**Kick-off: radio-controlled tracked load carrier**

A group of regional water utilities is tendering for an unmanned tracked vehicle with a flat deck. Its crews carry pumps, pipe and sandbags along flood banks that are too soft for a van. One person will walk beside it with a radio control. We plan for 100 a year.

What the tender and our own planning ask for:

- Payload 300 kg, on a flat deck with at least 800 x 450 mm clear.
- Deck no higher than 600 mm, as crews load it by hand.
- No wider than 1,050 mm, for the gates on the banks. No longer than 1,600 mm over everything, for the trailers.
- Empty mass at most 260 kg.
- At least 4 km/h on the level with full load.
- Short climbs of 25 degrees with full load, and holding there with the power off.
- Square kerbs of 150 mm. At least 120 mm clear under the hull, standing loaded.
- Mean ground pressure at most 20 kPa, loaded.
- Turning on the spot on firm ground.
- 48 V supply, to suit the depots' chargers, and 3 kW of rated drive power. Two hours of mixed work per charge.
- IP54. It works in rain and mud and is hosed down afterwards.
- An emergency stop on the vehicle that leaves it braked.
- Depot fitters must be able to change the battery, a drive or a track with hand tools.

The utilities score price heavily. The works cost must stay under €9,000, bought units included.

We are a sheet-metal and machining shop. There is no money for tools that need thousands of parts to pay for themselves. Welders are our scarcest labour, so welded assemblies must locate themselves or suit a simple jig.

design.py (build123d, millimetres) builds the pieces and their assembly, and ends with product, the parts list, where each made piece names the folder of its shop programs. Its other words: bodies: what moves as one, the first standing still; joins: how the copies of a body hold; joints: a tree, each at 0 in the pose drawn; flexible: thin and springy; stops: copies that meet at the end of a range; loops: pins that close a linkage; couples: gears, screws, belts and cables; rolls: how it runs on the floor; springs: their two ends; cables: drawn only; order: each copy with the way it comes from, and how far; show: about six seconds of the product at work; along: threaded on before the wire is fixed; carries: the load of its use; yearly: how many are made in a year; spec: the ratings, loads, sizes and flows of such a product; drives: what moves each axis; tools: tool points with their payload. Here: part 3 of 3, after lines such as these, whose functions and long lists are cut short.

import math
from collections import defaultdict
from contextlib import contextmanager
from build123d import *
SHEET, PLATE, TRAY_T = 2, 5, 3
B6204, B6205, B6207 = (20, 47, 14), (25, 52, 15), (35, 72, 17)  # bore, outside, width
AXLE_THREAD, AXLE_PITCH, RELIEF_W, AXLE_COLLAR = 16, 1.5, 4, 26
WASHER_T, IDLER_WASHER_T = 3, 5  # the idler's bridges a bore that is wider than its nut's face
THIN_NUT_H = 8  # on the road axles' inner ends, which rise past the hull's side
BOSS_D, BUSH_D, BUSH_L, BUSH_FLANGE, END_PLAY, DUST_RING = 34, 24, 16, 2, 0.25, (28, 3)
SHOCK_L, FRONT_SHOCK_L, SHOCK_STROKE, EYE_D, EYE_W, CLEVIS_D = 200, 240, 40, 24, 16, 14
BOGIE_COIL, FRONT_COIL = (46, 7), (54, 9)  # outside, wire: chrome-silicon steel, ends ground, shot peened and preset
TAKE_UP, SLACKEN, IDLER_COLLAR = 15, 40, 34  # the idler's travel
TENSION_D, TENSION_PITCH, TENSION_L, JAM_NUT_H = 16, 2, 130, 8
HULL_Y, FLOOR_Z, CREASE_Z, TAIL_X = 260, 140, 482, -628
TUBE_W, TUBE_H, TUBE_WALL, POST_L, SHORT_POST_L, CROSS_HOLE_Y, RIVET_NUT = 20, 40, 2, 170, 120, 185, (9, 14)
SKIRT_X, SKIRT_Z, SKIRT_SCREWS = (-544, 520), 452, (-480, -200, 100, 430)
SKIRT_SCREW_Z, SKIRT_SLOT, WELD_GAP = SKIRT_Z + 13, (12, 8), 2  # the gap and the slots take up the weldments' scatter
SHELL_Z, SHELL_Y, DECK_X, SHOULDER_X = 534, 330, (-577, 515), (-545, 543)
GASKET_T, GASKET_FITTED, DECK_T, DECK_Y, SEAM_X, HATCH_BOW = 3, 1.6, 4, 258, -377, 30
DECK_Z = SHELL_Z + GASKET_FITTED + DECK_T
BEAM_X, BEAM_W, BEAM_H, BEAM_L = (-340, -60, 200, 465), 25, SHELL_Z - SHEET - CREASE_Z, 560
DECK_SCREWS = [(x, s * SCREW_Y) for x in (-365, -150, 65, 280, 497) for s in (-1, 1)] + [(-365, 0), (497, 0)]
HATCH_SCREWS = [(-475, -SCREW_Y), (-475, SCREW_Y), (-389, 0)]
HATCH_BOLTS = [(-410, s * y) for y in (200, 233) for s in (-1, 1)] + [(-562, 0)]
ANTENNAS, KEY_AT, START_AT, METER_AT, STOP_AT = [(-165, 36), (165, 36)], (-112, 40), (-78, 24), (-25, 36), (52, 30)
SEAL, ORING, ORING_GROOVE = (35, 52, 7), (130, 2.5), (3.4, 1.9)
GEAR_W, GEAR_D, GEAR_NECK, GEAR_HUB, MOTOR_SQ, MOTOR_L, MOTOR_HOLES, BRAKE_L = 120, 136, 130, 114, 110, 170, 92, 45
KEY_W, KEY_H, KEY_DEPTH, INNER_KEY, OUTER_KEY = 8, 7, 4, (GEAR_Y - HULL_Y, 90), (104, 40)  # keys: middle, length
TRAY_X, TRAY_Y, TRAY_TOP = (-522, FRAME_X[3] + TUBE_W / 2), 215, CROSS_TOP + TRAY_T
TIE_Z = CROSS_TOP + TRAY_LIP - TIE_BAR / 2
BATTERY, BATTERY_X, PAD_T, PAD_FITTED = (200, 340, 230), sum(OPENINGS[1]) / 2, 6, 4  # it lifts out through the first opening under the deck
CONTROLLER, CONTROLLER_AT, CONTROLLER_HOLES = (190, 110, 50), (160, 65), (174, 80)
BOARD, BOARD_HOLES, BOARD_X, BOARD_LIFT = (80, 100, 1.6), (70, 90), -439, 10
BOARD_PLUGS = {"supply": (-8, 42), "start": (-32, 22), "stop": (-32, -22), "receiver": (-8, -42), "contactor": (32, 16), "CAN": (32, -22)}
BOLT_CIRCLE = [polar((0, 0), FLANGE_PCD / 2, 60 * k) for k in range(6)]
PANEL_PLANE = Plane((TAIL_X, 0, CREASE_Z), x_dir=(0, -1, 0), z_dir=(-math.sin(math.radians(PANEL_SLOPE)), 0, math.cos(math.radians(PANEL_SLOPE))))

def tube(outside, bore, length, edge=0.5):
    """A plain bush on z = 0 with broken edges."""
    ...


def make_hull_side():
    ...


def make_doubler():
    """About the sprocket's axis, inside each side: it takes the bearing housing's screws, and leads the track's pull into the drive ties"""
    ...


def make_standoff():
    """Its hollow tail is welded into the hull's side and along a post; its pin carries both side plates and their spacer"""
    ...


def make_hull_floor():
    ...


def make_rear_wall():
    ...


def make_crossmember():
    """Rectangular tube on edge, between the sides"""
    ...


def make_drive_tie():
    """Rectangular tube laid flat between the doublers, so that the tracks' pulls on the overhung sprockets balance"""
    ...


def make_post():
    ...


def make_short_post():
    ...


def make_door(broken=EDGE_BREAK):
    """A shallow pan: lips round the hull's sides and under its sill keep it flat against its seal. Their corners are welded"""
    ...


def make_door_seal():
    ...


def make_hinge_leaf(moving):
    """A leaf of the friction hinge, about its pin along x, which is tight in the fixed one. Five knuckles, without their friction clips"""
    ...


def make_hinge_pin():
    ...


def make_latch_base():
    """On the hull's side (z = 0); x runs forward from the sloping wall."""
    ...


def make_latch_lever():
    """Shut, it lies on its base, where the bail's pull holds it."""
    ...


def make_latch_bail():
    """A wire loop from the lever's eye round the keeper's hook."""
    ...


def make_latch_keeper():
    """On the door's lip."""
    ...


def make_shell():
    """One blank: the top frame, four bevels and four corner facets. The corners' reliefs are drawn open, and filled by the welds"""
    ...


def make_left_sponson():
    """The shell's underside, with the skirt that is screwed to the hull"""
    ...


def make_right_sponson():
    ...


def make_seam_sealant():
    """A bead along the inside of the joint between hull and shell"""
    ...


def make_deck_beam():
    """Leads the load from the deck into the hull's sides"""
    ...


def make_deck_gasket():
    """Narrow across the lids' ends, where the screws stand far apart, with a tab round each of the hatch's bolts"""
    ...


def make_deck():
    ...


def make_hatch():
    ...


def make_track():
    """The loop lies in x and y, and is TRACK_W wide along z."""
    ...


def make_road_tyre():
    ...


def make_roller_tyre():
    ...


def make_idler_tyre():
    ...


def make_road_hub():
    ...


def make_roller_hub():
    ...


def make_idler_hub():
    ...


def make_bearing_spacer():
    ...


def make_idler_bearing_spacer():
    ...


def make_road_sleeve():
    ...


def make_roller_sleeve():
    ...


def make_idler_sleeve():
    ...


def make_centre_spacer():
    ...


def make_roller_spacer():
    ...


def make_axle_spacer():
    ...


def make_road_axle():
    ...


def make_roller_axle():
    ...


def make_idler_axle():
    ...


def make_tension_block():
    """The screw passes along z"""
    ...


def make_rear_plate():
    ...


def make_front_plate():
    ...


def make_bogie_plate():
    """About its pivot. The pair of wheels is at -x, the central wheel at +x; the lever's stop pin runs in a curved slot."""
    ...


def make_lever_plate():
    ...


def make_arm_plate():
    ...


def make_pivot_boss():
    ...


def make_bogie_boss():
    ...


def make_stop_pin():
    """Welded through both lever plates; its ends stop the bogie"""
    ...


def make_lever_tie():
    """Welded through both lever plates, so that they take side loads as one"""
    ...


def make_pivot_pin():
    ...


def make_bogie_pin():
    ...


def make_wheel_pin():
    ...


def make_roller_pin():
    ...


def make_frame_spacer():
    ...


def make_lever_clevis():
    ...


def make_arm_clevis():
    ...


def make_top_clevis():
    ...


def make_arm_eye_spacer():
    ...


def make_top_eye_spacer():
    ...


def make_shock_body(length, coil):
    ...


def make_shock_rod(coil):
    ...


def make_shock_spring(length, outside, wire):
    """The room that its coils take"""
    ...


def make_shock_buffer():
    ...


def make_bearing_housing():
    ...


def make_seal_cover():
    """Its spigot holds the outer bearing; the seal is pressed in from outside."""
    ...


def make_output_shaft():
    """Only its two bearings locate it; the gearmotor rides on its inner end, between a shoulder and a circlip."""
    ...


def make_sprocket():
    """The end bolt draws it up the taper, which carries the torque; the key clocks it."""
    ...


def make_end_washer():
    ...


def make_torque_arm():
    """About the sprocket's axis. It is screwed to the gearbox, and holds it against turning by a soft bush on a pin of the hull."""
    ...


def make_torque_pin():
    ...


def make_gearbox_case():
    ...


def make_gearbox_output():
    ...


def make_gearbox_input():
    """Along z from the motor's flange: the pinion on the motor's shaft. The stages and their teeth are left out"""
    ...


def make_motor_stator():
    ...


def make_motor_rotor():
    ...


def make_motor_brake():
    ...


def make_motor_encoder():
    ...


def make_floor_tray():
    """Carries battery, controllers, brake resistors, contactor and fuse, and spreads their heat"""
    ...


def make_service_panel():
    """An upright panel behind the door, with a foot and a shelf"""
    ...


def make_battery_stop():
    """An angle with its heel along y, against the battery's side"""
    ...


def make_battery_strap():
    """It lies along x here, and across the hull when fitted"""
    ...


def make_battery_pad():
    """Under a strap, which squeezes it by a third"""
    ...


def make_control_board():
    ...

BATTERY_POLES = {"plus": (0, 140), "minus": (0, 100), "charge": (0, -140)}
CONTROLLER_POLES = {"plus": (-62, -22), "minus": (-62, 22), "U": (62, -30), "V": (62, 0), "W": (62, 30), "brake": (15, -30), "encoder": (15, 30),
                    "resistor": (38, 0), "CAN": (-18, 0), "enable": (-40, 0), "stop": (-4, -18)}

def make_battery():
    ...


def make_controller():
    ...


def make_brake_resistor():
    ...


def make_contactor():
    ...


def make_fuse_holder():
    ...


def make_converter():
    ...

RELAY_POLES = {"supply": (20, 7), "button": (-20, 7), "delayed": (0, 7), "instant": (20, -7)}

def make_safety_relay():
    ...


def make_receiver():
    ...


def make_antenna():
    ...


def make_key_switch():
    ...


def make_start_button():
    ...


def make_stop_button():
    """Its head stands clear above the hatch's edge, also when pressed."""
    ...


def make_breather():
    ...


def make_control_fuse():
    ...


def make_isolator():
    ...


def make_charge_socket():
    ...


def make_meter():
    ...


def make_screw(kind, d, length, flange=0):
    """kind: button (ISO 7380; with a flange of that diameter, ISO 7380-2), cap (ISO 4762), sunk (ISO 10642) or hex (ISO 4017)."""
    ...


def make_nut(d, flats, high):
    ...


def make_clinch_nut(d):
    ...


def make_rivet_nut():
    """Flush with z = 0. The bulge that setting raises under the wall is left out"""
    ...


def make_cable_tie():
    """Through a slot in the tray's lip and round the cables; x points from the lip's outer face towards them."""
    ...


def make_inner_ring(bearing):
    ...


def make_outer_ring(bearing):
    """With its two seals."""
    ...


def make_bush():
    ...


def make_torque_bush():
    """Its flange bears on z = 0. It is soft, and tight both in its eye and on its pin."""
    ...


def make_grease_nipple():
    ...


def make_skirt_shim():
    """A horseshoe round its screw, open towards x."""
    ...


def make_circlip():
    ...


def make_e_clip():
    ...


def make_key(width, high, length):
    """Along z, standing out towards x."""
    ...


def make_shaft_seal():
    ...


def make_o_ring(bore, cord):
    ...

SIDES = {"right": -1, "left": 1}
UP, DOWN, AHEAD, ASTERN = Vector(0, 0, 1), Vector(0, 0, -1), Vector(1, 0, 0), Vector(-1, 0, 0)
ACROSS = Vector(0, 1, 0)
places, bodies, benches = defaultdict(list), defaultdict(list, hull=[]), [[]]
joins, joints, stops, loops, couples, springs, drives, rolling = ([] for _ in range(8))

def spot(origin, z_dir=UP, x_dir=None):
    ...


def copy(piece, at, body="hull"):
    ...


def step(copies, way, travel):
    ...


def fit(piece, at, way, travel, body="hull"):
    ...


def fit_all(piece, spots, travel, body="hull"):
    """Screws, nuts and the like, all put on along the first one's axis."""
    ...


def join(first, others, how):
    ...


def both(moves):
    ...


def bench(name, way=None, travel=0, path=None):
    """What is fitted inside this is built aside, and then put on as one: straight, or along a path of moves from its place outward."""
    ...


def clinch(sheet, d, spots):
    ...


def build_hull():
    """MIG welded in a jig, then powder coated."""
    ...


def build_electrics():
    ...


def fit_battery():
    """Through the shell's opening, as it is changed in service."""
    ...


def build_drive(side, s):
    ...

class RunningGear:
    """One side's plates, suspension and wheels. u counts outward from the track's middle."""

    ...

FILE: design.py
def build_top():
    with bench("shell", UP, 80):
        shell = fit("Shell", Location(), UP, 10)
        beams = step([copy("Deck beam", Pos(x, 0, CREASE_Z + BEAM_H / 2)) for x in BEAM_X], DOWN, 70)
        join(shell, beams, "weld")
        for sponson in step([copy(piece, Location()) for piece in ("Right sponson", "Left sponson")], DOWN, 30):
            join(sponson, [shell, *beams], "weld")
        clinch(shell, 5, [spot((*at, SHELL_Z - SHEET), DOWN) for at in DECK_SCREWS + HATCH_SCREWS + HATCH_BOLTS])
        panel = PANEL_PLANE.location
        fittings = [("Antenna", at, 12) for at in ANTENNAS] + [("Key switch", KEY_AT, 19), ("Start button", START_AT, 19), ("Stop button", STOP_AT, 22)]
        step([copy(piece, panel * Pos(*at)) for piece, at, _ in fittings], PANEL_PLANE.z_dir, 45)
        step([copy(f"Panel nut M{d}", panel * spot((*at, -SHEET), DOWN)) for _, at, d in fittings], -PANEL_PLANE.z_dir, 40)
        joins.append([shell, fit("Battery meter", panel * Pos(*METER_AT), PANEL_PLANE.z_dir, 25), "snap"])
    for s in SIDES.values():
        step([copy("Skirt shim", spot((x, s * HULL_Y, SKIRT_SCREW_Z), ACROSS * s, UP)) for x in SKIRT_SCREWS], DOWN, 25)  # chosen to fill the gap
        fit_all("Skirt screw", [spot((x, s * (HULL_Y + WELD_GAP + SHEET), SKIRT_SCREW_Z), ACROSS * s) for x in SKIRT_SCREWS], 16)
    sealant = copy("Seam sealant", Location())
    benches[-1].append({"put": [sealant], "in_place": "poured"})
    join(sealant, [shell, "Rear wall-1", "Hull floor-1", "Hull side-1", "Hull side-2", "Left sponson-1", "Right sponson-1"], "glue")
    fit_battery()
    fit("Deck gasket", Pos(Z=SHELL_Z + (GASKET_FITTED - GASKET_T) / 2), UP, 20)
    fit_all("Gasket limiter", [Pos(*at, SHELL_Z) for at in DECK_SCREWS + HATCH_SCREWS + HATCH_BOLTS], 10)
    step([copy(piece, Pos(Z=DECK_Z - DECK_T)) for piece in ("Deck", "Hatch")], UP, 20)
    fit_all("Deck screw", [Pos(*at, DECK_Z) for at in DECK_SCREWS + HATCH_SCREWS], 20)
    fit_all("Hatch screw", [Pos(*at, DECK_Z) for at in HATCH_BOLTS], 20)


def lay_out():
    build_hull()
    build_electrics()
    sprockets = [build_drive(side, s) for side, s in SIDES.items()]
    gears = [RunningGear(side, s) for side, s in SIDES.items()]
    for gear in gears:
        gear.build()
    build_top()
    for gear, sprocket in zip(gears, sprockets):
        gear.fit_track(sprocket)


lay_out()


def copies(piece, shape):
    return [shape.moved(at) for at in places[piece]]


if __name__ == "__main__":
    assembly = Compound(children=[
        *copies("Hull floor", make_hull_floor()),  # Hull floor
        *copies("Rear wall", make_rear_wall()),  # Rear wall
        *copies("Hull side", make_hull_side()),  # Hull side
        *copies("Doubler", make_doubler()),  # Doubler
        *copies("Standoff", make_standoff()),  # Standoff
        *copies("Crossmember", make_crossmember()),  # Crossmember
        *copies("Post", make_post()),  # Post
        *copies("Short post", make_short_post()),  # Short post
        *copies("Drive tie", make_drive_tie()),  # Drive tie
        *copies("Torque pin", make_torque_pin()),  # Torque pin
        *copies("Door", make_door()),  # Door
        *copies("Door seal", make_door_seal()),  # Door seal
        *copies("Shell", make_shell()),  # Shell
        *copies("Left sponson", make_left_sponson()),  # Left sponson
        *copies("Right sponson", make_right_sponson()),  # Right sponson
        *copies("Deck beam", make_deck_beam()),  # Deck beam
        *copies("Deck gasket", make_deck_gasket()),  # Deck gasket
        *copies("Deck", make_deck()),  # Deck
        *copies("Hatch", make_hatch()),  # Hatch
        *copies("Rear plate", make_rear_plate()),  # Rear plate
        *copies("Front plate", make_front_plate()),  # Front plate
        *copies("Frame spacer", make_frame_spacer()),  # Frame spacer
        *copies("Bogie plate", make_bogie_plate()),  # Bogie plate
        *copies("Lever plate", make_lever_plate()),  # Lever plate
        *copies("Arm plate", make_arm_plate()),  # Arm plate
        *copies("Pivot boss", make_pivot_boss()),  # Pivot boss
        *copies("Bogie boss", make_bogie_boss()),  # Bogie boss
        *copies("Arm boss", make_pivot_boss()),  # Arm boss
        *copies("Stop pin", make_stop_pin()),  # Stop pin
        *copies("Lever tie", make_lever_tie()),  # Lever tie
        *copies("Pivot pin", make_pivot_pin()),  # Pivot pin
        *copies("Bogie pin", make_bogie_pin()),  # Bogie pin
        *copies("Wheel pin", make_wheel_pin()),  # Wheel pin
        *copies("Roller pin", make_roller_pin()),  # Roller pin
        *copies("Lever clevis", make_lever_clevis()),  # Lever clevis
        *copies("Arm clevis", make_arm_clevis()),  # Arm clevis
        *copies("Top clevis", make_top_clevis()),  # Top clevis
        *copies("Arm eye spacer", make_arm_eye_spacer()),  # Arm eye spacer
        *copies("Top eye spacer", make_top_eye_spacer()),  # Top eye spacer
        *copies("Road hub", make_road_hub()),  # Road hub
        *copies("Roller hub", make_roller_hub()),  # Roller hub
        *copies("Idler hub", make_idler_hub()),  # Idler hub
        *copies("Road tyre", make_road_tyre()),  # Road tyre
        *copies("Roller tyre", make_roller_tyre()),  # Roller tyre
        *copies("Idler tyre", make_idler_tyre()),  # Idler tyre
        *copies("Road axle", make_road_axle()),  # Road axle
        *copies("Roller axle", make_roller_axle()),  # Roller axle
        *copies("Idler axle", make_idler_axle()),  # Idler axle
        *copies("Axle spacer", make_axle_spacer()),  # Axle spacer
        *copies("Bearing spacer", make_bearing_spacer()),  # Bearing spacer
        *copies("Idler bearing spacer", make_idler_bearing_spacer()),  # Idler bearing spacer
        *copies("Road sleeve", make_road_sleeve()),  # Road sleeve
        *copies("Roller sleeve", make_roller_sleeve()),  # Roller sleeve
        *copies("Idler sleeve", make_idler_sleeve()),  # Idler sleeve
        *copies("Centre spacer", make_centre_spacer()),  # Centre spacer
        *copies("Roller spacer", make_roller_spacer()),  # Roller spacer
        *copies("Tension block", make_tension_block()),  # Tension block
        *copies("Bearing housing", make_bearing_housing()),  # Bearing housing
        *copies("Seal cover", make_seal_cover()),  # Seal cover
        *copies("Output shaft", make_output_shaft()),  # Output shaft
        *copies("Sprocket", make_sprocket()),  # Sprocket
        *copies("End washer", make_end_washer()),  # End washer
        *copies("Torque arm", make_torque_arm()),  # Torque arm
        *copies("Floor tray", make_floor_tray()),  # Floor tray
        *copies("Service panel", make_service_panel()),  # Service panel
        *copies("Battery stop", make_battery_stop()),  # Battery stop
        *copies("Battery strap", make_battery_strap()),  # Battery strap
        *copies("Battery pad", make_battery_pad()),  # Battery pad
        *copies("Control board", make_control_board()),  # Control board
        *copies("Track", make_track()),  # Track
        *copies("Shock body", make_shock_body(SHOCK_L, BOGIE_COIL)),  # Shock body
        *copies("Shock rod", make_shock_rod(BOGIE_COIL)),  # Shock rod
        *copies("Bogie spring", make_shock_spring(SHOCK_L, *BOGIE_COIL)),  # Bogie spring

        *copies("Shock buffer", make_shock_buffer()),  # Shock buffer
        *copies("Front shock body", make_shock_body(FRONT_SHOCK_L, FRONT_COIL)),  # Front shock body
        *copies("Front shock rod", make_shock_rod(FRONT_COIL)),  # Front shock rod
        *copies("Front spring", make_shock_spring(FRONT_SHOCK_L, *FRONT_COIL)),  # Front spring
        *copies("Front shock buffer", make_shock_buffer()),  # Front shock buffer
        *copies("Gearbox case", make_gearbox_case()),  # Gearbox case
        *copies("Gearbox output", make_gearbox_output()),  # Gearbox output
        *copies("Gearbox input", make_gearbox_input()),  # Gearbox input
        *copies("Motor stator", make_motor_stator()),  # Motor stator
        *copies("Motor rotor", make_motor_rotor()),  # Motor rotor
        *copies("Motor brake", make_motor_brake()),  # Motor brake
        *copies("Motor encoder", make_motor_encoder()),  # Motor encoder
        *copies("Battery", make_battery()),  # Battery
        *copies("Motor controller", make_controller()),  # Motor controller
        *copies("Brake resistor", make_brake_resistor()),  # Brake resistor
        *copies("Contactor", make_contactor()),  # Contactor
        *copies("Fuse holder", make_fuse_holder()),  # Fuse holder
        *copies("Converter", make_converter()),  # Converter
        *copies("Safety relay", make_safety_relay()),  # Safety relay
        *copies("Receiver", make_receiver()),  # Receiver
        *copies("Antenna", make_antenna()),  # Antenna
        *copies("Key switch", make_key_switch()),  # Key switch
        *copies("Start button", make_start_button()),  # Start button
        *copies("Stop button", make_stop_button()),  # Stop button
        *copies("Battery meter", make_meter()),  # Battery meter
        *copies("Isolator", make_isolator()),  # Isolator
        *copies("Control fuse", make_control_fuse()),  # Control fuse
        *copies("Charge socket", make_charge_socket()),  # Charge socket
        *copies("Seam sealant", make_seam_sealant()),  # Seam sealant
        *copies("Breather", make_breather()),  # Breather
        *copies("Panel nut M12", make_nut(12, 15, 4)),  # Panel nut M12
        *copies("Panel nut M19", make_nut(19, 22, 4)),  # Panel nut M19
        *copies("Panel nut M22", make_nut(22, 26, 4)),  # Panel nut M22
        *copies("Panel nut M24", make_nut(24, 30, 4)),  # Panel nut M24
        *copies("Hinge fixed leaf", make_hinge_leaf(0)),  # Hinge fixed leaf
        *copies("Hinge door leaf", make_hinge_leaf(1)),  # Hinge door leaf
        *copies("Hinge pin", make_hinge_pin()),  # Hinge pin
        *copies("Latch base", make_latch_base()),  # Latch base
        *copies("Latch lever", make_latch_lever()),  # Latch lever
        *copies("Latch bail", make_latch_bail()),  # Latch bail
        *copies("Latch keeper", make_latch_keeper()),  # Latch keeper
        *copies("Bearing 6204 inner ring", make_inner_ring(B6204)),  # Bearing 6204 inner ring
        *copies("Bearing 6204 outer ring", make_outer_ring(B6204)),  # Bearing 6204 outer ring
        *copies("Bearing 6205 inner ring", make_inner_ring(B6205)),  # Bearing 6205 inner ring
        *copies("Bearing 6205 outer ring", make_outer_ring(B6205)),  # Bearing 6205 outer ring
        *copies("Bearing 6207 inner ring", make_inner_ring(B6207)),  # Bearing 6207 inner ring
        *copies("Bearing 6207 outer ring", make_outer_ring(B6207)),  # Bearing 6207 outer ring
        *copies("Bush", make_bush()),  # Bush
        *copies("Dust ring", make_o_ring(*DUST_RING)),  # Dust ring
        *copies("Grease nipple", make_grease_nipple()),  # Grease nipple
        *copies("Torque bush", make_torque_bush()),  # Torque bush
        *copies("Circlip", make_circlip()),  # Circlip
        *copies("Shaft seal", make_shaft_seal()),  # Shaft seal
        *copies("Housing O-ring", make_o_ring(*ORING)),  # Housing O-ring
        *copies("Gearbox key", make_key(KEY_W, KEY_H, INNER_KEY[1])),  # Gearbox key
        *copies("Sprocket key", make_key(KEY_W, KEY_H, OUTER_KEY[1])),  # Sprocket key
        *copies("Sealing washer", tube(14, 8.7, 1, 0)),  # Sealing washer
        *copies("Gasket limiter", tube(12, 6.4, GASKET_FITTED, 0)),  # Gasket limiter
        *copies("Skirt shim", make_skirt_shim()),  # Skirt shim
        *copies("Cable tie", make_cable_tie()),  # Cable tie
        *copies("E-clip", make_e_clip()),  # E-clip
        *copies("Axle washer", tube(30, 17, WASHER_T, 0)),  # Axle washer
        *copies("Idler washer", tube(35, 17, IDLER_WASHER_T, 0)),  # Idler washer
        *copies("Axle nut", make_nut(AXLE_THREAD, 24, 14.8)),  # Axle nut
        *copies("Thin axle nut", make_nut(AXLE_THREAD, 24, THIN_NUT_H)),  # Thin axle nut
        *copies("Jam nut", make_nut(TENSION_D, 24, JAM_NUT_H)),  # Jam nut
        *copies("Tension screw", make_screw("hex", TENSION_D, TENSION_L)),  # Tension screw
        *copies("Rivet nut", make_rivet_nut()),  # Rivet nut
        *copies("Clinch nut M4", make_clinch_nut(4)),  # Clinch nut M4
        *copies("Clinch nut M5", make_clinch_nut(5)),  # Clinch nut M5
        *copies("Clinch nut M6", make_clinch_nut(6)),  # Clinch nut M6
        *copies("Board standoff", tube(4.2, 3, BOARD_LIFT, 0)),  # Board standoff
        *copies("Screw M3x6", make_screw("button", 3, 6)),  # Screw M3x6
        *copies("Screw M4x8", make_screw("button", 4, 8)),  # Screw M4x8
        *copies("Screw M6x12", make_screw("button", 6, 12)),  # Screw M6x12
        *copies("Screw M6x20", make_screw("button", 6, 20)),  # Screw M6x20
        *copies("Hatch screw", make_screw("button", 5, 12)),  # Hatch screw
        *copies("Deck screw", make_screw("sunk", 5, 12)),  # Deck screw
        *copies("Skirt screw", make_screw("button", 6, 12, 13.6)),  # Skirt screw
        *copies("Screw M8x16", make_screw("button", 8, 16, 17.8)),  # Screw M8x16
        *copies("Screw M10x20", make_screw("button", 10, 20, 21.9)),  # Screw M10x20
        *copies("Screw M5x20", make_screw("cap", 5, 20)),  # Screw M5x20
        *copies("Screw M8x25", make_screw("cap", 8, 25)),  # Screw M8x25
        *copies("Bolt M10x30", make_screw("hex", 10, 30)),  # Bolt M10x30
    ])


# ---------------------------------------------------------------- The product

OLIVE, BLACK, BLUE, ZINC, BLACK_STEEL = "#687553 paint", "#1e1e20 paint", "#2b7fc6 rubber", "zinc steel", "blackened steel"
SHOCK = "coil-over shock absorber 200 x 40, spring 44 N/mm, free length 158"
FRONT_SHOCK = "coil-over shock absorber 240 x 40, spring 65 N/mm, free length 215"
GEARMOTOR = "brushless motor 48 V 1500 W at 3000 rpm, 3500 at most, with 7 N m brake, Hall sensors, encoder and right-angle bevel gearbox 25:1, 200 N m rated, 300 peak, hollow output 30"
PIANO, LATCH = "weld-on steel friction hinge 500 x 50 x 1.2, drive-in pin, dry spring knuckles, torque 3 N m", "toggle latch with wire bail, over centre, 70 long"
B6204_NAME, B6205_NAME, B6207_NAME = (f"sealed ball bearing {name}-2RS C3, {bore} x {outside} x {width}" for name, (bore, outside, width) in ((6204, B6204), (6205, B6205), (6207, B6207)))


def made(name, material, finish, **more):
    return {"folder": name.lower().replace(" ", "_"), "material": material, "finish": finish, **more}


def thread(male, d, pitch, start, end):
    return {"male": male, "d": d, "pitch": pitch, "from": list(start), "to": list(end)}


def barrel(d, length, pitch=1):
    return [thread(True, d, pitch, (0, 0, 0), (0, 0, -length))]


GEARBOX_THREADS = [thread(False, 8, 1.25, (*at, s * GEAR_W / 2), (*at, s * (GEAR_W / 2 - 17))) for at in BOLT_CIRCLE for s in (-1, 1)]
TYRE = "rubber"  # a polyurethane rubber of about 90 Shore A


def cable(d, colour, *way):
    """A cable in the hull along these corners, each rounded to four diameters where there is room."""
    way = [Vector(point) for point in way]
    through = [(way[0], way[1] - way[0])]
    for k, (a, b, c) in enumerate(zip(way, way[1:], way[2:])):
        before, after = b - a, c - b
        room = min(before.length * (0.45 if k else 0.9), after.length * (0.45 if k < len(way) - 3 else 0.9))
        back = min(max(4 * d * math.tan(math.radians(before.get_angle(after) / 2)), 2 * d), room)
        through += [(b - before.normalized() * back, before), (b + after.normalized() * back, after)]
    through.append((way[-1], way[-1] - way[-2]))
    return {"d": d, "finish": colour + " rubber", "through": [["hull", point, direction.normalized()] for point, direction in through]}


def arch(d, colour, start, end, height):
    """Up from one terminal, across at that height, and down on to the other."""
    return cable(d, colour, start, (start.X, start.Y, height), (end.X, end.Y, height), end)


def terminal(piece, at, k=0):
    return (places[piece][k] * Pos(*at)).position


def harness():
    battery = {name: terminal("Battery", (*at, BATTERY[2] + 16)) for name, at in BATTERY_POLES.items()}
    right, left = controllers = [{name: terminal("Motor controller", (*at, CONTROLLER[2] + 12), k) for name, at in CONTROLLER_POLES.items()} for k in (0, 1)]
    board = {name: terminal("Control board", (*at, BOARD[2] + 1)) for name, at in BOARD_PLUGS.items()}
    relay = {name: terminal("Safety relay", (*at, 40)) for name, at in RELAY_POLES.items()}
    fuse_out, fuse_in = (terminal("Fuse holder", (x, 0, 40)) for x in (-25, 25))
    switched, live = (terminal("Contactor", (0, y, 74)) for y in (-14, 14))
    out_12, ground, in_48 = (terminal("Converter", (0, y, 40)) for y in (-24, 0, 24))
    cut_in, cut_out, cut_key = (terminal("Isolator", (x, y, -45)) for x, y in ((-7, 0), (7, 0), (0, 8)))
    branch_in, branch_out = (terminal("Control fuse", (x, 0, -30)) for x in (3, -3))
    lip, low = TRAY_Y - TRAY_T, TIE_Z
    coil, charge, radio = terminal("Contactor", (0, -27, 45)), terminal("Charge socket", (0, 0, -28)), terminal("Receiver", (14, 0, 26))

    def to_panel(d, colour, start, piece, depth, height, k=0, x=0):
        end = terminal(piece, (x, 0, -depth), k)
        behind = end - PANEL_PLANE.z_dir * 22
        return cable(d, colour, start, (start.X, start.Y, height), (-520, end.Y, height), behind, end)

    def to_tray(d, colour, start, height, x, y, z, *way):
        """From the shelf over its crossmember, down to the tray's right lip, and forward along it."""
        return cable(d, colour, start, (start.X, start.Y, height), (x, y - lip, height), (x, y - lip, low + z), (way[0][0], y - lip, low + z), *way)

    runs = [
        arch(11, "red", battery["plus"], fuse_in, 470),
        cable(11, "red", fuse_out, (fuse_out.X, fuse_out.Y, cut_in.Z), cut_in),
        cable(11, "red", cut_out, (-400, cut_out.Y, cut_out.Z), (-400, lip - 6, low), (live.X, lip - 6, low), (live.X, 110, live.Z + 45), (live.X, live.Y, live.Z + 45), live),
        cable(9, "black", battery["charge"], (battery["charge"].X, battery["charge"].Y, 468), (-335, charge.Y, 468), (-335, charge.Y, charge.Z), charge),
        cable(3, "red", cut_key, (-430, cut_key.Y, cut_key.Z), (-430, branch_in.Y, branch_in.Z), branch_in),
        cable(3, "red", branch_out, (-420, branch_out.Y, branch_out.Z), (-420, branch_out.Y, 330), (-420, 220, 330), (-420, 220, 465), (-535, 118, 460), terminal("Key switch", (-5, 0, -52)), terminal("Key switch", (-5, 0, -30))),
        to_panel(3, "red", in_48, "Key switch", 30, 470, x=5),
        arch(3, "black", battery["minus"], ground, 450),
        arch(4, "red", out_12, board["supply"], 420),
        arch(4, "red", out_12, relay["supply"], 432),
        to_panel(3, "red", in_48, "Battery meter", 18, 478, x=-8),
        to_panel(3, "black", ground, "Battery meter", 18, 484, x=8),
        arch(3.5, "black", radio, board["receiver"], 422),
        to_panel(4, "yellow", relay["button"], "Stop button", 36, 450),
        arch(4, "yellow", relay["delayed"], board["stop"], 412),
        to_panel(3.5, "black", board["start"], "Start button", 26, 460),
        *[to_panel(3, "black", terminal("Receiver", (-16, y, 26)), "Antenna", 14, 492, k) for k, y in enumerate((12, -12))],
        to_tray(4, "black", board["contactor"], 405, -340, 8.5, 0, (coil.X, -135, coil.Z), coil),
        to_tray(3, "yellow", relay["instant"], 415, -333, 5, 3.8, (-20, -150, 310), (100, -110, 310), (right["stop"].X, right["stop"].Y, 300), right["stop"]),
        to_tray(5, "purple", board["CAN"], 395, -352, 3.5, -0.5, (15, -150, 290), (60, -65, 290), (right["CAN"].X, right["CAN"].Y, 290), right["CAN"]),
        arch(5, "purple", right["CAN"], left["CAN"], 270),
        arch(3, "yellow", right["stop"], left["stop"], 282),
    ]
    for k, poles in enumerate(controllers):
        runs += [arch(8.5, "red", switched, poles["plus"], 305), arch(8.5, "black", battery["minus"], poles["minus"], 472 - 10 * k)]
        runs += [arch(7, colour, poles[phase], terminal("Motor stator", (MOTOR_SQ / 2 + 24, 0, 40 - MOTOR_L + 18 * n), k), 440 + 9 * n) for n, (phase, colour) in enumerate((("U", "yellow"), ("V", "green"), ("W", "blue")), -1)]
        runs.append(cable(3, "white", coil, (coil.X, coil.Y - 16, coil.Z), (50, coil.Y - 16, coil.Z), (60, poles["enable"].Y + 8, 266), (poles["enable"].X, poles["enable"].Y, 266), poles["enable"]))
        runs += [arch(4, "black", poles["brake"], terminal("Motor brake", (60, 0, -28), k), 412), arch(5, "grey", poles["encoder"], terminal("Motor encoder", (43, 0, -12), k), 398)]
        runs.append(arch(8, "black", poles["resistor"], terminal("Brake resistor", (18, 0, 38), k), 276))
    return runs


# Rails
#   48 V, 80 A rated and 160 A peak: battery, 150 A fuse, isolator, contactor, both controllers; back to the battery (25 and 16 mm2)
#   48 V, 20 A: charging socket to the battery's port and its 25 A fuse (two cores of 2.5 mm2); charging ends at 90%, to leave room for braking
#   48 V, 2 A: isolator, 5 A control fuse, key switch, converter and battery meter; back to the battery (1.5 mm2)
#   12 V, 5 A: converter to the safety relay and the control board, which feeds the receiver and the contactor's coil (two-core leads)
#   3.3 V, 0.1 A: the control board's own regulator
# Each motor: three phases of 10 mm2, 80 A peak, from its controller
# Each brake: two-core lead from its controller's 48 V brake output; it holds without current
# Each brake resistor: 17 A from its controller's chopper, which comes in at 57 V if the battery takes no charge (two cores of 2.5 mm2, and its
#   thermal switch, which has the controller stop the vehicle)
# Each encoder, with the Hall sensors and the winding's thermistor: shielded lead to its controller
# Stop button: two-core lead to the safety relay. Its instant contact opens both controllers' quick-stop inputs, and they ramp down in 1 s;
#   its delayed contact, in series through the board with the contactor's coil and both enable inputs, then cuts the drives, and the brakes fall in
# Start button: two-core lead to the board. Receiver: 12 V and SBUS to the board, and a coaxial lead to each antenna
# Speeds go by CAN from the board to the right controller, and on to the left
# Power leads end in ring lugs under boots, all others in keyed plugs, of which no two on the board are alike; neither is drawn
cables = harness()

product = {
    "name": "Tracked unmanned transport vehicle, 300 kg",
    "yearly": 100,
    "pieces": {
        "Hull floor": made("Hull floor", "mild steel S235", OLIVE),
        "Rear wall": made("Rear wall", "mild steel S235", OLIVE),
        "Hull side": made("Hull side", "mild steel S235", OLIVE),
        "Doubler": made("Doubler", "structural steel S355", OLIVE),
        "Standoff": made("Standoff", "structural steel S355", OLIVE),
        "Crossmember": made("Crossmember", "structural steel S355", OLIVE),
        "Post": made("Post", "structural steel S355", OLIVE),
        "Short post": made("Short post", "structural steel S355", OLIVE),
        "Drive tie": made("Drive tie", "structural steel S355", OLIVE),
        "Torque pin": made("Torque pin", "structural steel S355", OLIVE),
        "Door": made("Door", "mild steel S235", OLIVE),
        "Door seal": made("Door seal", "foam", "black rubber"),
        "Shell": made("Shell", "aluminium 5052-H32", OLIVE),
        "Left sponson": made("Left sponson", "aluminium 5052-H32", OLIVE),
        "Right sponson": made("Right sponson", "aluminium 5052-H32", OLIVE),
        "Deck beam": made("Deck beam", "aluminium 6061-T6", OLIVE),
        "Deck gasket": made("Deck gasket", "foam", "black rubber"),
        "Deck": made("Deck", "aluminium 5052-H32", OLIVE),
        "Hatch": made("Hatch", "aluminium 5052-H32", OLIVE),
        "Rear plate": made("Rear plate", "structural steel S355", OLIVE),
        "Front plate": made("Front plate", "structural steel S355", OLIVE),
        "Frame spacer": made("Frame spacer", "aluminium 6061-T6", "black anodised aluminium"),
        "Bogie plate": made("Bogie plate", "structural steel S355", OLIVE),
        "Lever plate": made("Lever plate", "structural steel S355", BLACK),
        "Arm plate": made("Arm plate", "structural steel S355", OLIVE),
        "Pivot boss": made("Pivot boss", "structural steel S355", BLACK),
        "Bogie boss": made("Bogie boss", "structural steel S355", BLACK),
        "Arm boss": made("Pivot boss", "structural steel S355", OLIVE),
        "Stop pin": made("Stop pin", "structural steel S355", BLACK),
        "Lever tie": made("Lever tie", "structural steel S355", BLACK),
        "Pivot pin": made("Pivot pin", "steel C45", BLACK_STEEL),
        "Bogie pin": made("Bogie pin", "steel C45", BLACK_STEEL),
        "Wheel pin": made("Wheel pin", "steel C45", ZINC),
        "Roller pin": made("Roller pin", "steel C45", ZINC),
        "Lever clevis": made("Lever clevis", "alloy steel 42CrMo4", BLACK_STEEL),
        "Arm clevis": made("Arm clevis", "alloy steel 42CrMo4", BLACK_STEEL),
        "Top clevis": made("Top clevis", "alloy steel 42CrMo4", BLACK_STEEL),
        "Arm eye spacer": made("Arm eye spacer", "aluminium 6061-T6", "aluminium"),
        "Top eye spacer": made("Top eye spacer", "aluminium 6061-T6", "aluminium"),
        "Road hub": made("Road hub", "aluminium 6061-T6", "black anodised aluminium"),
        "Roller hub": made("Roller hub", "aluminium A356", "#77736f paint"),
        "Idler hub": made("Idler hub", "aluminium A356", "#3a3633 paint"),
        "Road tyre": made("Road tyre", TYRE, BLUE),
        "Roller tyre": made("Roller tyre", TYRE, BLUE),
        "Idler tyre": made("Idler tyre", TYRE, BLUE),
        "Road axle": made("Road axle", "steel C45", ZINC),
        "Roller axle": made("Roller axle", "steel C45", ZINC),
        "Idler axle": made("Idler axle", "steel C45", ZINC, threads=[thread(False, TENSION_D, TENSION_PITCH, (-IDLER_COLLAR / 2, 0, 0), (IDLER_COLLAR / 2, 0, 0))]),
        "Axle spacer": made("Axle spacer", "free-cutting steel 11SMnPb30", ZINC),
        "Bearing spacer": made("Bearing spacer", "free-cutting steel 11SMnPb30", ZINC),
        "Idler bearing spacer": made("Idler bearing spacer", "free-cutting steel 11SMnPb30", ZINC),
        "Road sleeve": made("Road sleeve", "free-cutting steel 11SMnPb30", ZINC),
        "Roller sleeve": made("Roller sleeve", "free-cutting steel 11SMnPb30", ZINC),
        "Idler sleeve": made("Idler sleeve", "free-cutting steel 11SMnPb30", ZINC),
        "Centre spacer": made("Centre spacer", "free-cutting steel 11SMnPb30", ZINC),
        "Roller spacer": made("Roller spacer", "free-cutting steel 11SMnPb30", ZINC),
        "Tension block": made("Tension block", "mild steel S235", ZINC),
        "Bearing housing": made("Bearing housing", "aluminium 6061-T6", "black anodised aluminium"),
        "Seal cover": made("Seal cover", "aluminium 6061-T6", "black anodised aluminium"),
        "Output shaft": made("Output shaft", "alloy steel 42CrMo4", BLACK_STEEL),
        "Sprocket": made("Sprocket", "ductile iron", "#4a4a4e paint"),
        "End washer": made("End washer", "structural steel S355", BLACK),
        "Torque arm": made("Torque arm", "aluminium 5052-H32", "aluminium"),
        "Floor tray": made("Floor tray", "aluminium 5052-H32", "aluminium"),
        "Service panel": made("Service panel", "aluminium 5052-H32", "aluminium"),
        "Battery stop": made("Battery stop", "aluminium 6063-T6", "aluminium"),
        "Battery strap": made("Battery strap", "mild steel S235", ZINC),
        "Battery pad": made("Battery pad", "foam", "black rubber"),
        "Control board": made("Control board", "FR4", "green"),
        "Track": {"bought": "endless rubber track 180 x 72 x 43 with steel cords and two rows of drive lugs", "finish": "#3b3a40 rubber", "material": "rubber NR", "grams": 10000},
        "Shock body": {"bought": SHOCK, "finish": BLACK, "material": "aluminium 6061-T6", "grams": 190},
        "Shock rod": {"bought": SHOCK, "finish": BLACK_STEEL, "material": "steel C45", "grams": 150},
        "Bogie spring": {"bought": SHOCK, "finish": "#3d3a40 paint", "material": "spring steel", "grams": 415},
        "Shock buffer": {"bought": SHOCK, "finish": "black rubber", "material": "rubber NR", "grams": 7},
        "Front shock body": {"bought": FRONT_SHOCK, "finish": BLACK, "material": "aluminium 6061-T6", "grams": 240},
        "Front shock rod": {"bought": FRONT_SHOCK, "finish": BLACK_STEEL, "material": "steel C45", "grams": 180},
        "Front spring": {"bought": FRONT_SHOCK, "finish": "#d2353b paint", "material": "spring steel", "grams": 920},
        "Front shock buffer": {"bought": FRONT_SHOCK, "finish": "black rubber", "material": "rubber NR", "grams": 7},
        "Gearbox case": {"bought": GEARMOTOR, "finish": "#9aa0a6 paint", "material": "aluminium A380", "grams": 3400, "threads": GEARBOX_THREADS},
        "Gearbox output": {"bought": GEARMOTOR, "finish": "steel", "grams": 1700},
        "Gearbox input": {"bought": GEARMOTOR, "finish": "steel", "grams": 500},
        "Motor stator": {"bought": GEARMOTOR, "finish": BLACK, "material": "aluminium 6063-T6", "grams": 4000},
        "Motor rotor": {"bought": GEARMOTOR, "finish": "steel", "grams": 1600},
        "Motor brake": {"bought": GEARMOTOR, "finish": BLACK, "grams": 1200},
        "Motor encoder": {"bought": GEARMOTOR, "finish": "black plastic", "grams": 150},
        "Battery": {"bought": "lithium battery 48 V 50 Ah with 200 A protection board, thermistor, handle and charging port fused at 25 A", "finish": "#27456b paint", "grams": 20000},
        "Motor controller": {"bought": "brushless motor controller 48 V, 40 A rated, 80 A peak, with CAN, encoder, enable and quick-stop inputs, 48 V brake output and brake chopper", "finish": "aluminium", "material": "aluminium 6063-T6", "grams": 1100},
        "Brake resistor": {"bought": "aluminium-cased brake resistor 3.3 ohm 300 W, 1 kW for a minute, with thermal switch", "finish": "aluminium", "material": "aluminium 6063-T6", "grams": 550},
        "Safety relay": {"bought": "timed safety relay 12 V 2 W, one instant and one 1.5 s delayed contact of 5 A", "finish": "yellow plastic", "grams": 120},
        "Contactor": {"bought": "DC contactor 48 V 200 A with precharge resistor, coil 12 V 6 W", "finish": "black plastic", "grams": 430},
        "Fuse holder": {"bought": "fuse holder with 150 A 80 V fuse", "finish": "black plastic", "grams": 140},
        "Converter": {"bought": "DC converter 48 V to 12 V 5 A, fused", "finish": "aluminium", "grams": 280},
        "Receiver": {"bought": "radio receiver 2.4 GHz 12 V with SBUS output and two antenna sockets", "finish": "black plastic", "grams": 60},
        "Antenna": {"bought": "bulkhead whip antenna 2.4 GHz, M12x1", "finish": "black plastic", "grams": 25, "threads": barrel(12, 14)},
        "Key switch": {"bought": "key switch 19 mm, 48 V 5 A, IP65", "finish": BLACK_STEEL, "grams": 45, "threads": barrel(19, 30)},
        "Start button": {"bought": "push button 19 mm, 12 V 2 A, IP65", "finish": "black plastic", "grams": 25, "threads": barrel(19, 26)},
        "Stop button": {"bought": "emergency stop button 22 mm, latching, normally closed, 24 V 5 A, IP65", "finish": "#c8505a plastic", "grams": 50, "threads": barrel(22, 36)},
        "Battery meter": {"bought": "snap-in battery meter 48 V, IP65", "finish": "#1c2a1c plastic", "material": "ABS", "grams": 25},
        "Isolator": {"bought": "battery isolator switch 48 V 200 A", "finish": "red plastic", "grams": 170, "threads": barrel(24, 45)},
        "Control fuse": {"bought": "panel fuse holder M12 with 5 A 80 V fuse", "finish": "black plastic", "grams": 10, "threads": barrel(12, 30)},
        "Charge socket": {"bought": "charging socket 48 V 20 A with cap, IP67", "finish": "black plastic", "grams": 50, "threads": barrel(24, 28)},
        "Seam sealant": {"bought": "non-setting butyl seam sealant", "finish": "grey rubber", "material": "rubber"},
        "Breather": {"bought": "membrane vent M12x1, IP67", "finish": "black plastic", "grams": 5, "threads": barrel(12, 10)},
        "Panel nut M12": {"bought": "panel nut M12x1", "finish": ZINC, "threads": [thread(False, 12, 1, (0, 0, 0), (0, 0, 4))]},
        "Panel nut M19": {"bought": "panel nut M19x1", "finish": ZINC, "threads": [thread(False, 19, 1, (0, 0, 0), (0, 0, 4))]},
        "Panel nut M22": {"bought": "panel nut M22x1", "finish": ZINC, "threads": [thread(False, 22, 1, (0, 0, 0), (0, 0, 4))]},
        "Panel nut M24": {"bought": "panel nut M24x1", "finish": ZINC, "threads": [thread(False, 24, 1, (0, 0, 0), (0, 0, 4))]},
        "Hinge fixed leaf": {"bought": PIANO, "finish": BLACK, "material": "mild steel S235"},
        "Hinge door leaf": {"bought": PIANO, "finish": BLACK, "material": "mild steel S235"},
        "Hinge pin": {"bought": PIANO, "finish": "stainless steel", "material": "stainless steel 304"},
        "Latch base": {"bought": LATCH, "finish": "stainless steel", "material": "stainless steel 304", "grams": 25},
        "Latch lever": {"bought": LATCH, "finish": "stainless steel", "material": "stainless steel 304", "grams": 20},
        "Latch bail": {"bought": LATCH, "finish": "stainless steel", "material": "stainless steel 304"},
        "Latch keeper": {"bought": "weld-on keeper for the toggle latch", "finish": OLIVE, "material": "mild steel S235"},
        "Bearing 6204 inner ring": {"bought": B6204_NAME, "finish": "steel", "grams": 32},
        "Bearing 6204 outer ring": {"bought": B6204_NAME, "finish": "steel", "grams": 74},
        "Bearing 6205 inner ring": {"bought": B6205_NAME, "finish": "steel", "grams": 40},
        "Bearing 6205 outer ring": {"bought": B6205_NAME, "finish": "steel", "grams": 88},
        "Bearing 6207 inner ring": {"bought": B6207_NAME, "finish": "steel", "grams": 90},
        "Bearing 6207 outer ring": {"bought": B6207_NAME, "finish": "steel", "grams": 200},
        "Bush": {"bought": "flanged solid bronze bush 20 x 24 x 16 with grease groove", "finish": "bronze", "material": "phosphor bronze"},
        "Dust ring": {"bought": "ORING 28x3"},
        "Grease nipple": {"bought": "grease nipple DIN 71412 A M6x1", "finish": ZINC, "threads": barrel(6, 5.5)},
        "Torque bush": {"bought": "flanged polyurethane bush 16 x 26 x 16, 90 Shore A", "finish": "black rubber", "material": "rubber"},
        "Circlip": {"bought": "circlip DIN 471 30 x 1.5", "finish": BLACK_STEEL, "material": "spring steel", "flexible": True},
        "Shaft seal": {"bought": "double-lip shaft seal 35 x 52 x 7", "finish": "black rubber", "material": "rubber NBR"},
        "Housing O-ring": {"bought": "ORING 130x2.5"},
        "Gearbox key": {"bought": "parallel key DIN 6885 A 8x7x90", "finish": "steel"},
        "Sprocket key": {"bought": "parallel key DIN 6885 A 8x7x40", "finish": "steel"},
        "Sealing washer": {"bought": "bonded sealing washer M8, 8.7 x 14 x 1", "finish": ZINC, "material": "mild steel S235"},
        "Gasket limiter": {"bought": "ISO7089 M6", "finish": ZINC},
        "Skirt shim": {"bought": "slotted shim for M6, 20 x 24, 1 to 3 thick", "finish": "black plastic", "material": "nylon PA66"},
        "Cable tie": {"bought": "nylon cable tie 3.6 x 100", "finish": "black plastic", "material": "nylon PA66", "flexible": True},
        "E-clip": {"bought": "DIN6799 12"},
        "Axle washer": {"bought": "ISO7089 M16", "finish": ZINC},
        "Idler washer": {"bought": "hardened washer DIN 6340 M16, 17 x 35 x 5", "finish": BLACK_STEEL, "material": "steel C45"},
        "Axle nut": {"bought": "ISO4032 M16x1.5", "finish": ZINC},
        "Thin axle nut": {"bought": "ISO4035 M16x1.5", "finish": ZINC},
        "Jam nut": {"bought": "ISO4035 M16", "finish": ZINC},
        "Tension screw": {"bought": "ISO4017 M16x130", "finish": BLACK_STEEL},
        "Rivet nut": {"bought": "flush rivet nut M6, 9 x 14", "finish": ZINC, "material": "mild steel S235", "threads": [thread(False, 6, 1, (0, 0, -6), (0, 0, -RIVET_NUT[1]))]},
        "Clinch nut M4": {"bought": "CLINCH M4"},
        "Clinch nut M5": {"bought": "CLINCH M5"},
        "Clinch nut M6": {"bought": "CLINCH M6"},
        "Board standoff": {"bought": "STANDOFF M3x10"},
        "Screw M3x6": {"bought": "ISO7380 M3x6", "finish": ZINC},
        "Screw M4x8": {"bought": "ISO7380 M4x8", "finish": ZINC},
        "Screw M6x12": {"bought": "ISO7380 M6x12", "finish": BLACK_STEEL},
        "Screw M6x20": {"bought": "ISO7380 M6x20", "finish": BLACK_STEEL},
        "Hatch screw": {"bought": "ISO7380 M5x12", "finish": BLACK_STEEL},
        "Deck screw": {"bought": "ISO10642 M5x12", "finish": ZINC},
        "Skirt screw": {"bought": "flanged button head screw ISO 7380-2 M6x12", "finish": BLACK_STEEL, "threads": barrel(6, 12)},
        "Screw M8x16": {"bought": "flanged button head screw ISO 7380-2 M8x16", "finish": BLACK_STEEL, "threads": barrel(8, 16, 1.25)},
        "Screw M10x20": {"bought": "flanged button head screw ISO 7380-2 M10x20", "finish": BLACK_STEEL, "threads": barrel(10, 20, 1.5)},
        "Screw M5x20": {"bought": "ISO4762 M5x20", "finish": BLACK_STEEL},
        "Screw M8x25": {"bought": "ISO4762 M8x25", "finish": BLACK_STEEL},
        "Bolt M10x30": {"bought": "ISO4017 M10x30", "finish": BLACK_STEEL},
    },
    "bodies": dict(bodies), "joins": joins, "joints": joints, "stops": stops, "loops": loops, "couples": couples, "springs": springs, "drives": drives,
    "rolls": {"along": [1, 0, 0], "wheels": rolling, "driven_by": rolling[0][0]},
    "tools": [{"on": "Deck-1", "at": [0, 0, DECK_Z], "payload_kg": 300}],
    "carries": [{"on": ["Deck-1"], "newtons": 2950}],
    "cables": cables,
    "order": benches[0],
    "show": [{"move": both({"sprocket": 240}), "seconds": 1.5, "steady": True},
             {"move": both({"sprocket": 280, "front arm": 18}), "seconds": 0.7},
             {"move": both({"sprocket": 320, "front arm": 0, "front lever": 14, "front bogie": 10}), "seconds": 0.7},
             {"move": both({"sprocket": 360, "front lever": 0, "front bogie": 0, "rear lever": 12, "rear bogie": 16}), "seconds": 0.7},
             {"move": both({"sprocket": 400, "rear lever": 0, "rear bogie": 0}), "seconds": 0.7},
             {"move": {"right sprocket": 520, "left sprocket": 280}, "seconds": 1.5, "steady": True}],
    "spec": {"grams": 235000, "size": [1400, 950, 600], "volts": 48, "watts": 3000, "ip": 54, "run_hours": 2,
             "loads": [{"on": "Deck-1", "newtons": 2950, "way": [0, 0, -1]}] + [{"joint": drive["joint"], "newton_metres": drive["peak"]} for drive in drives]},
}
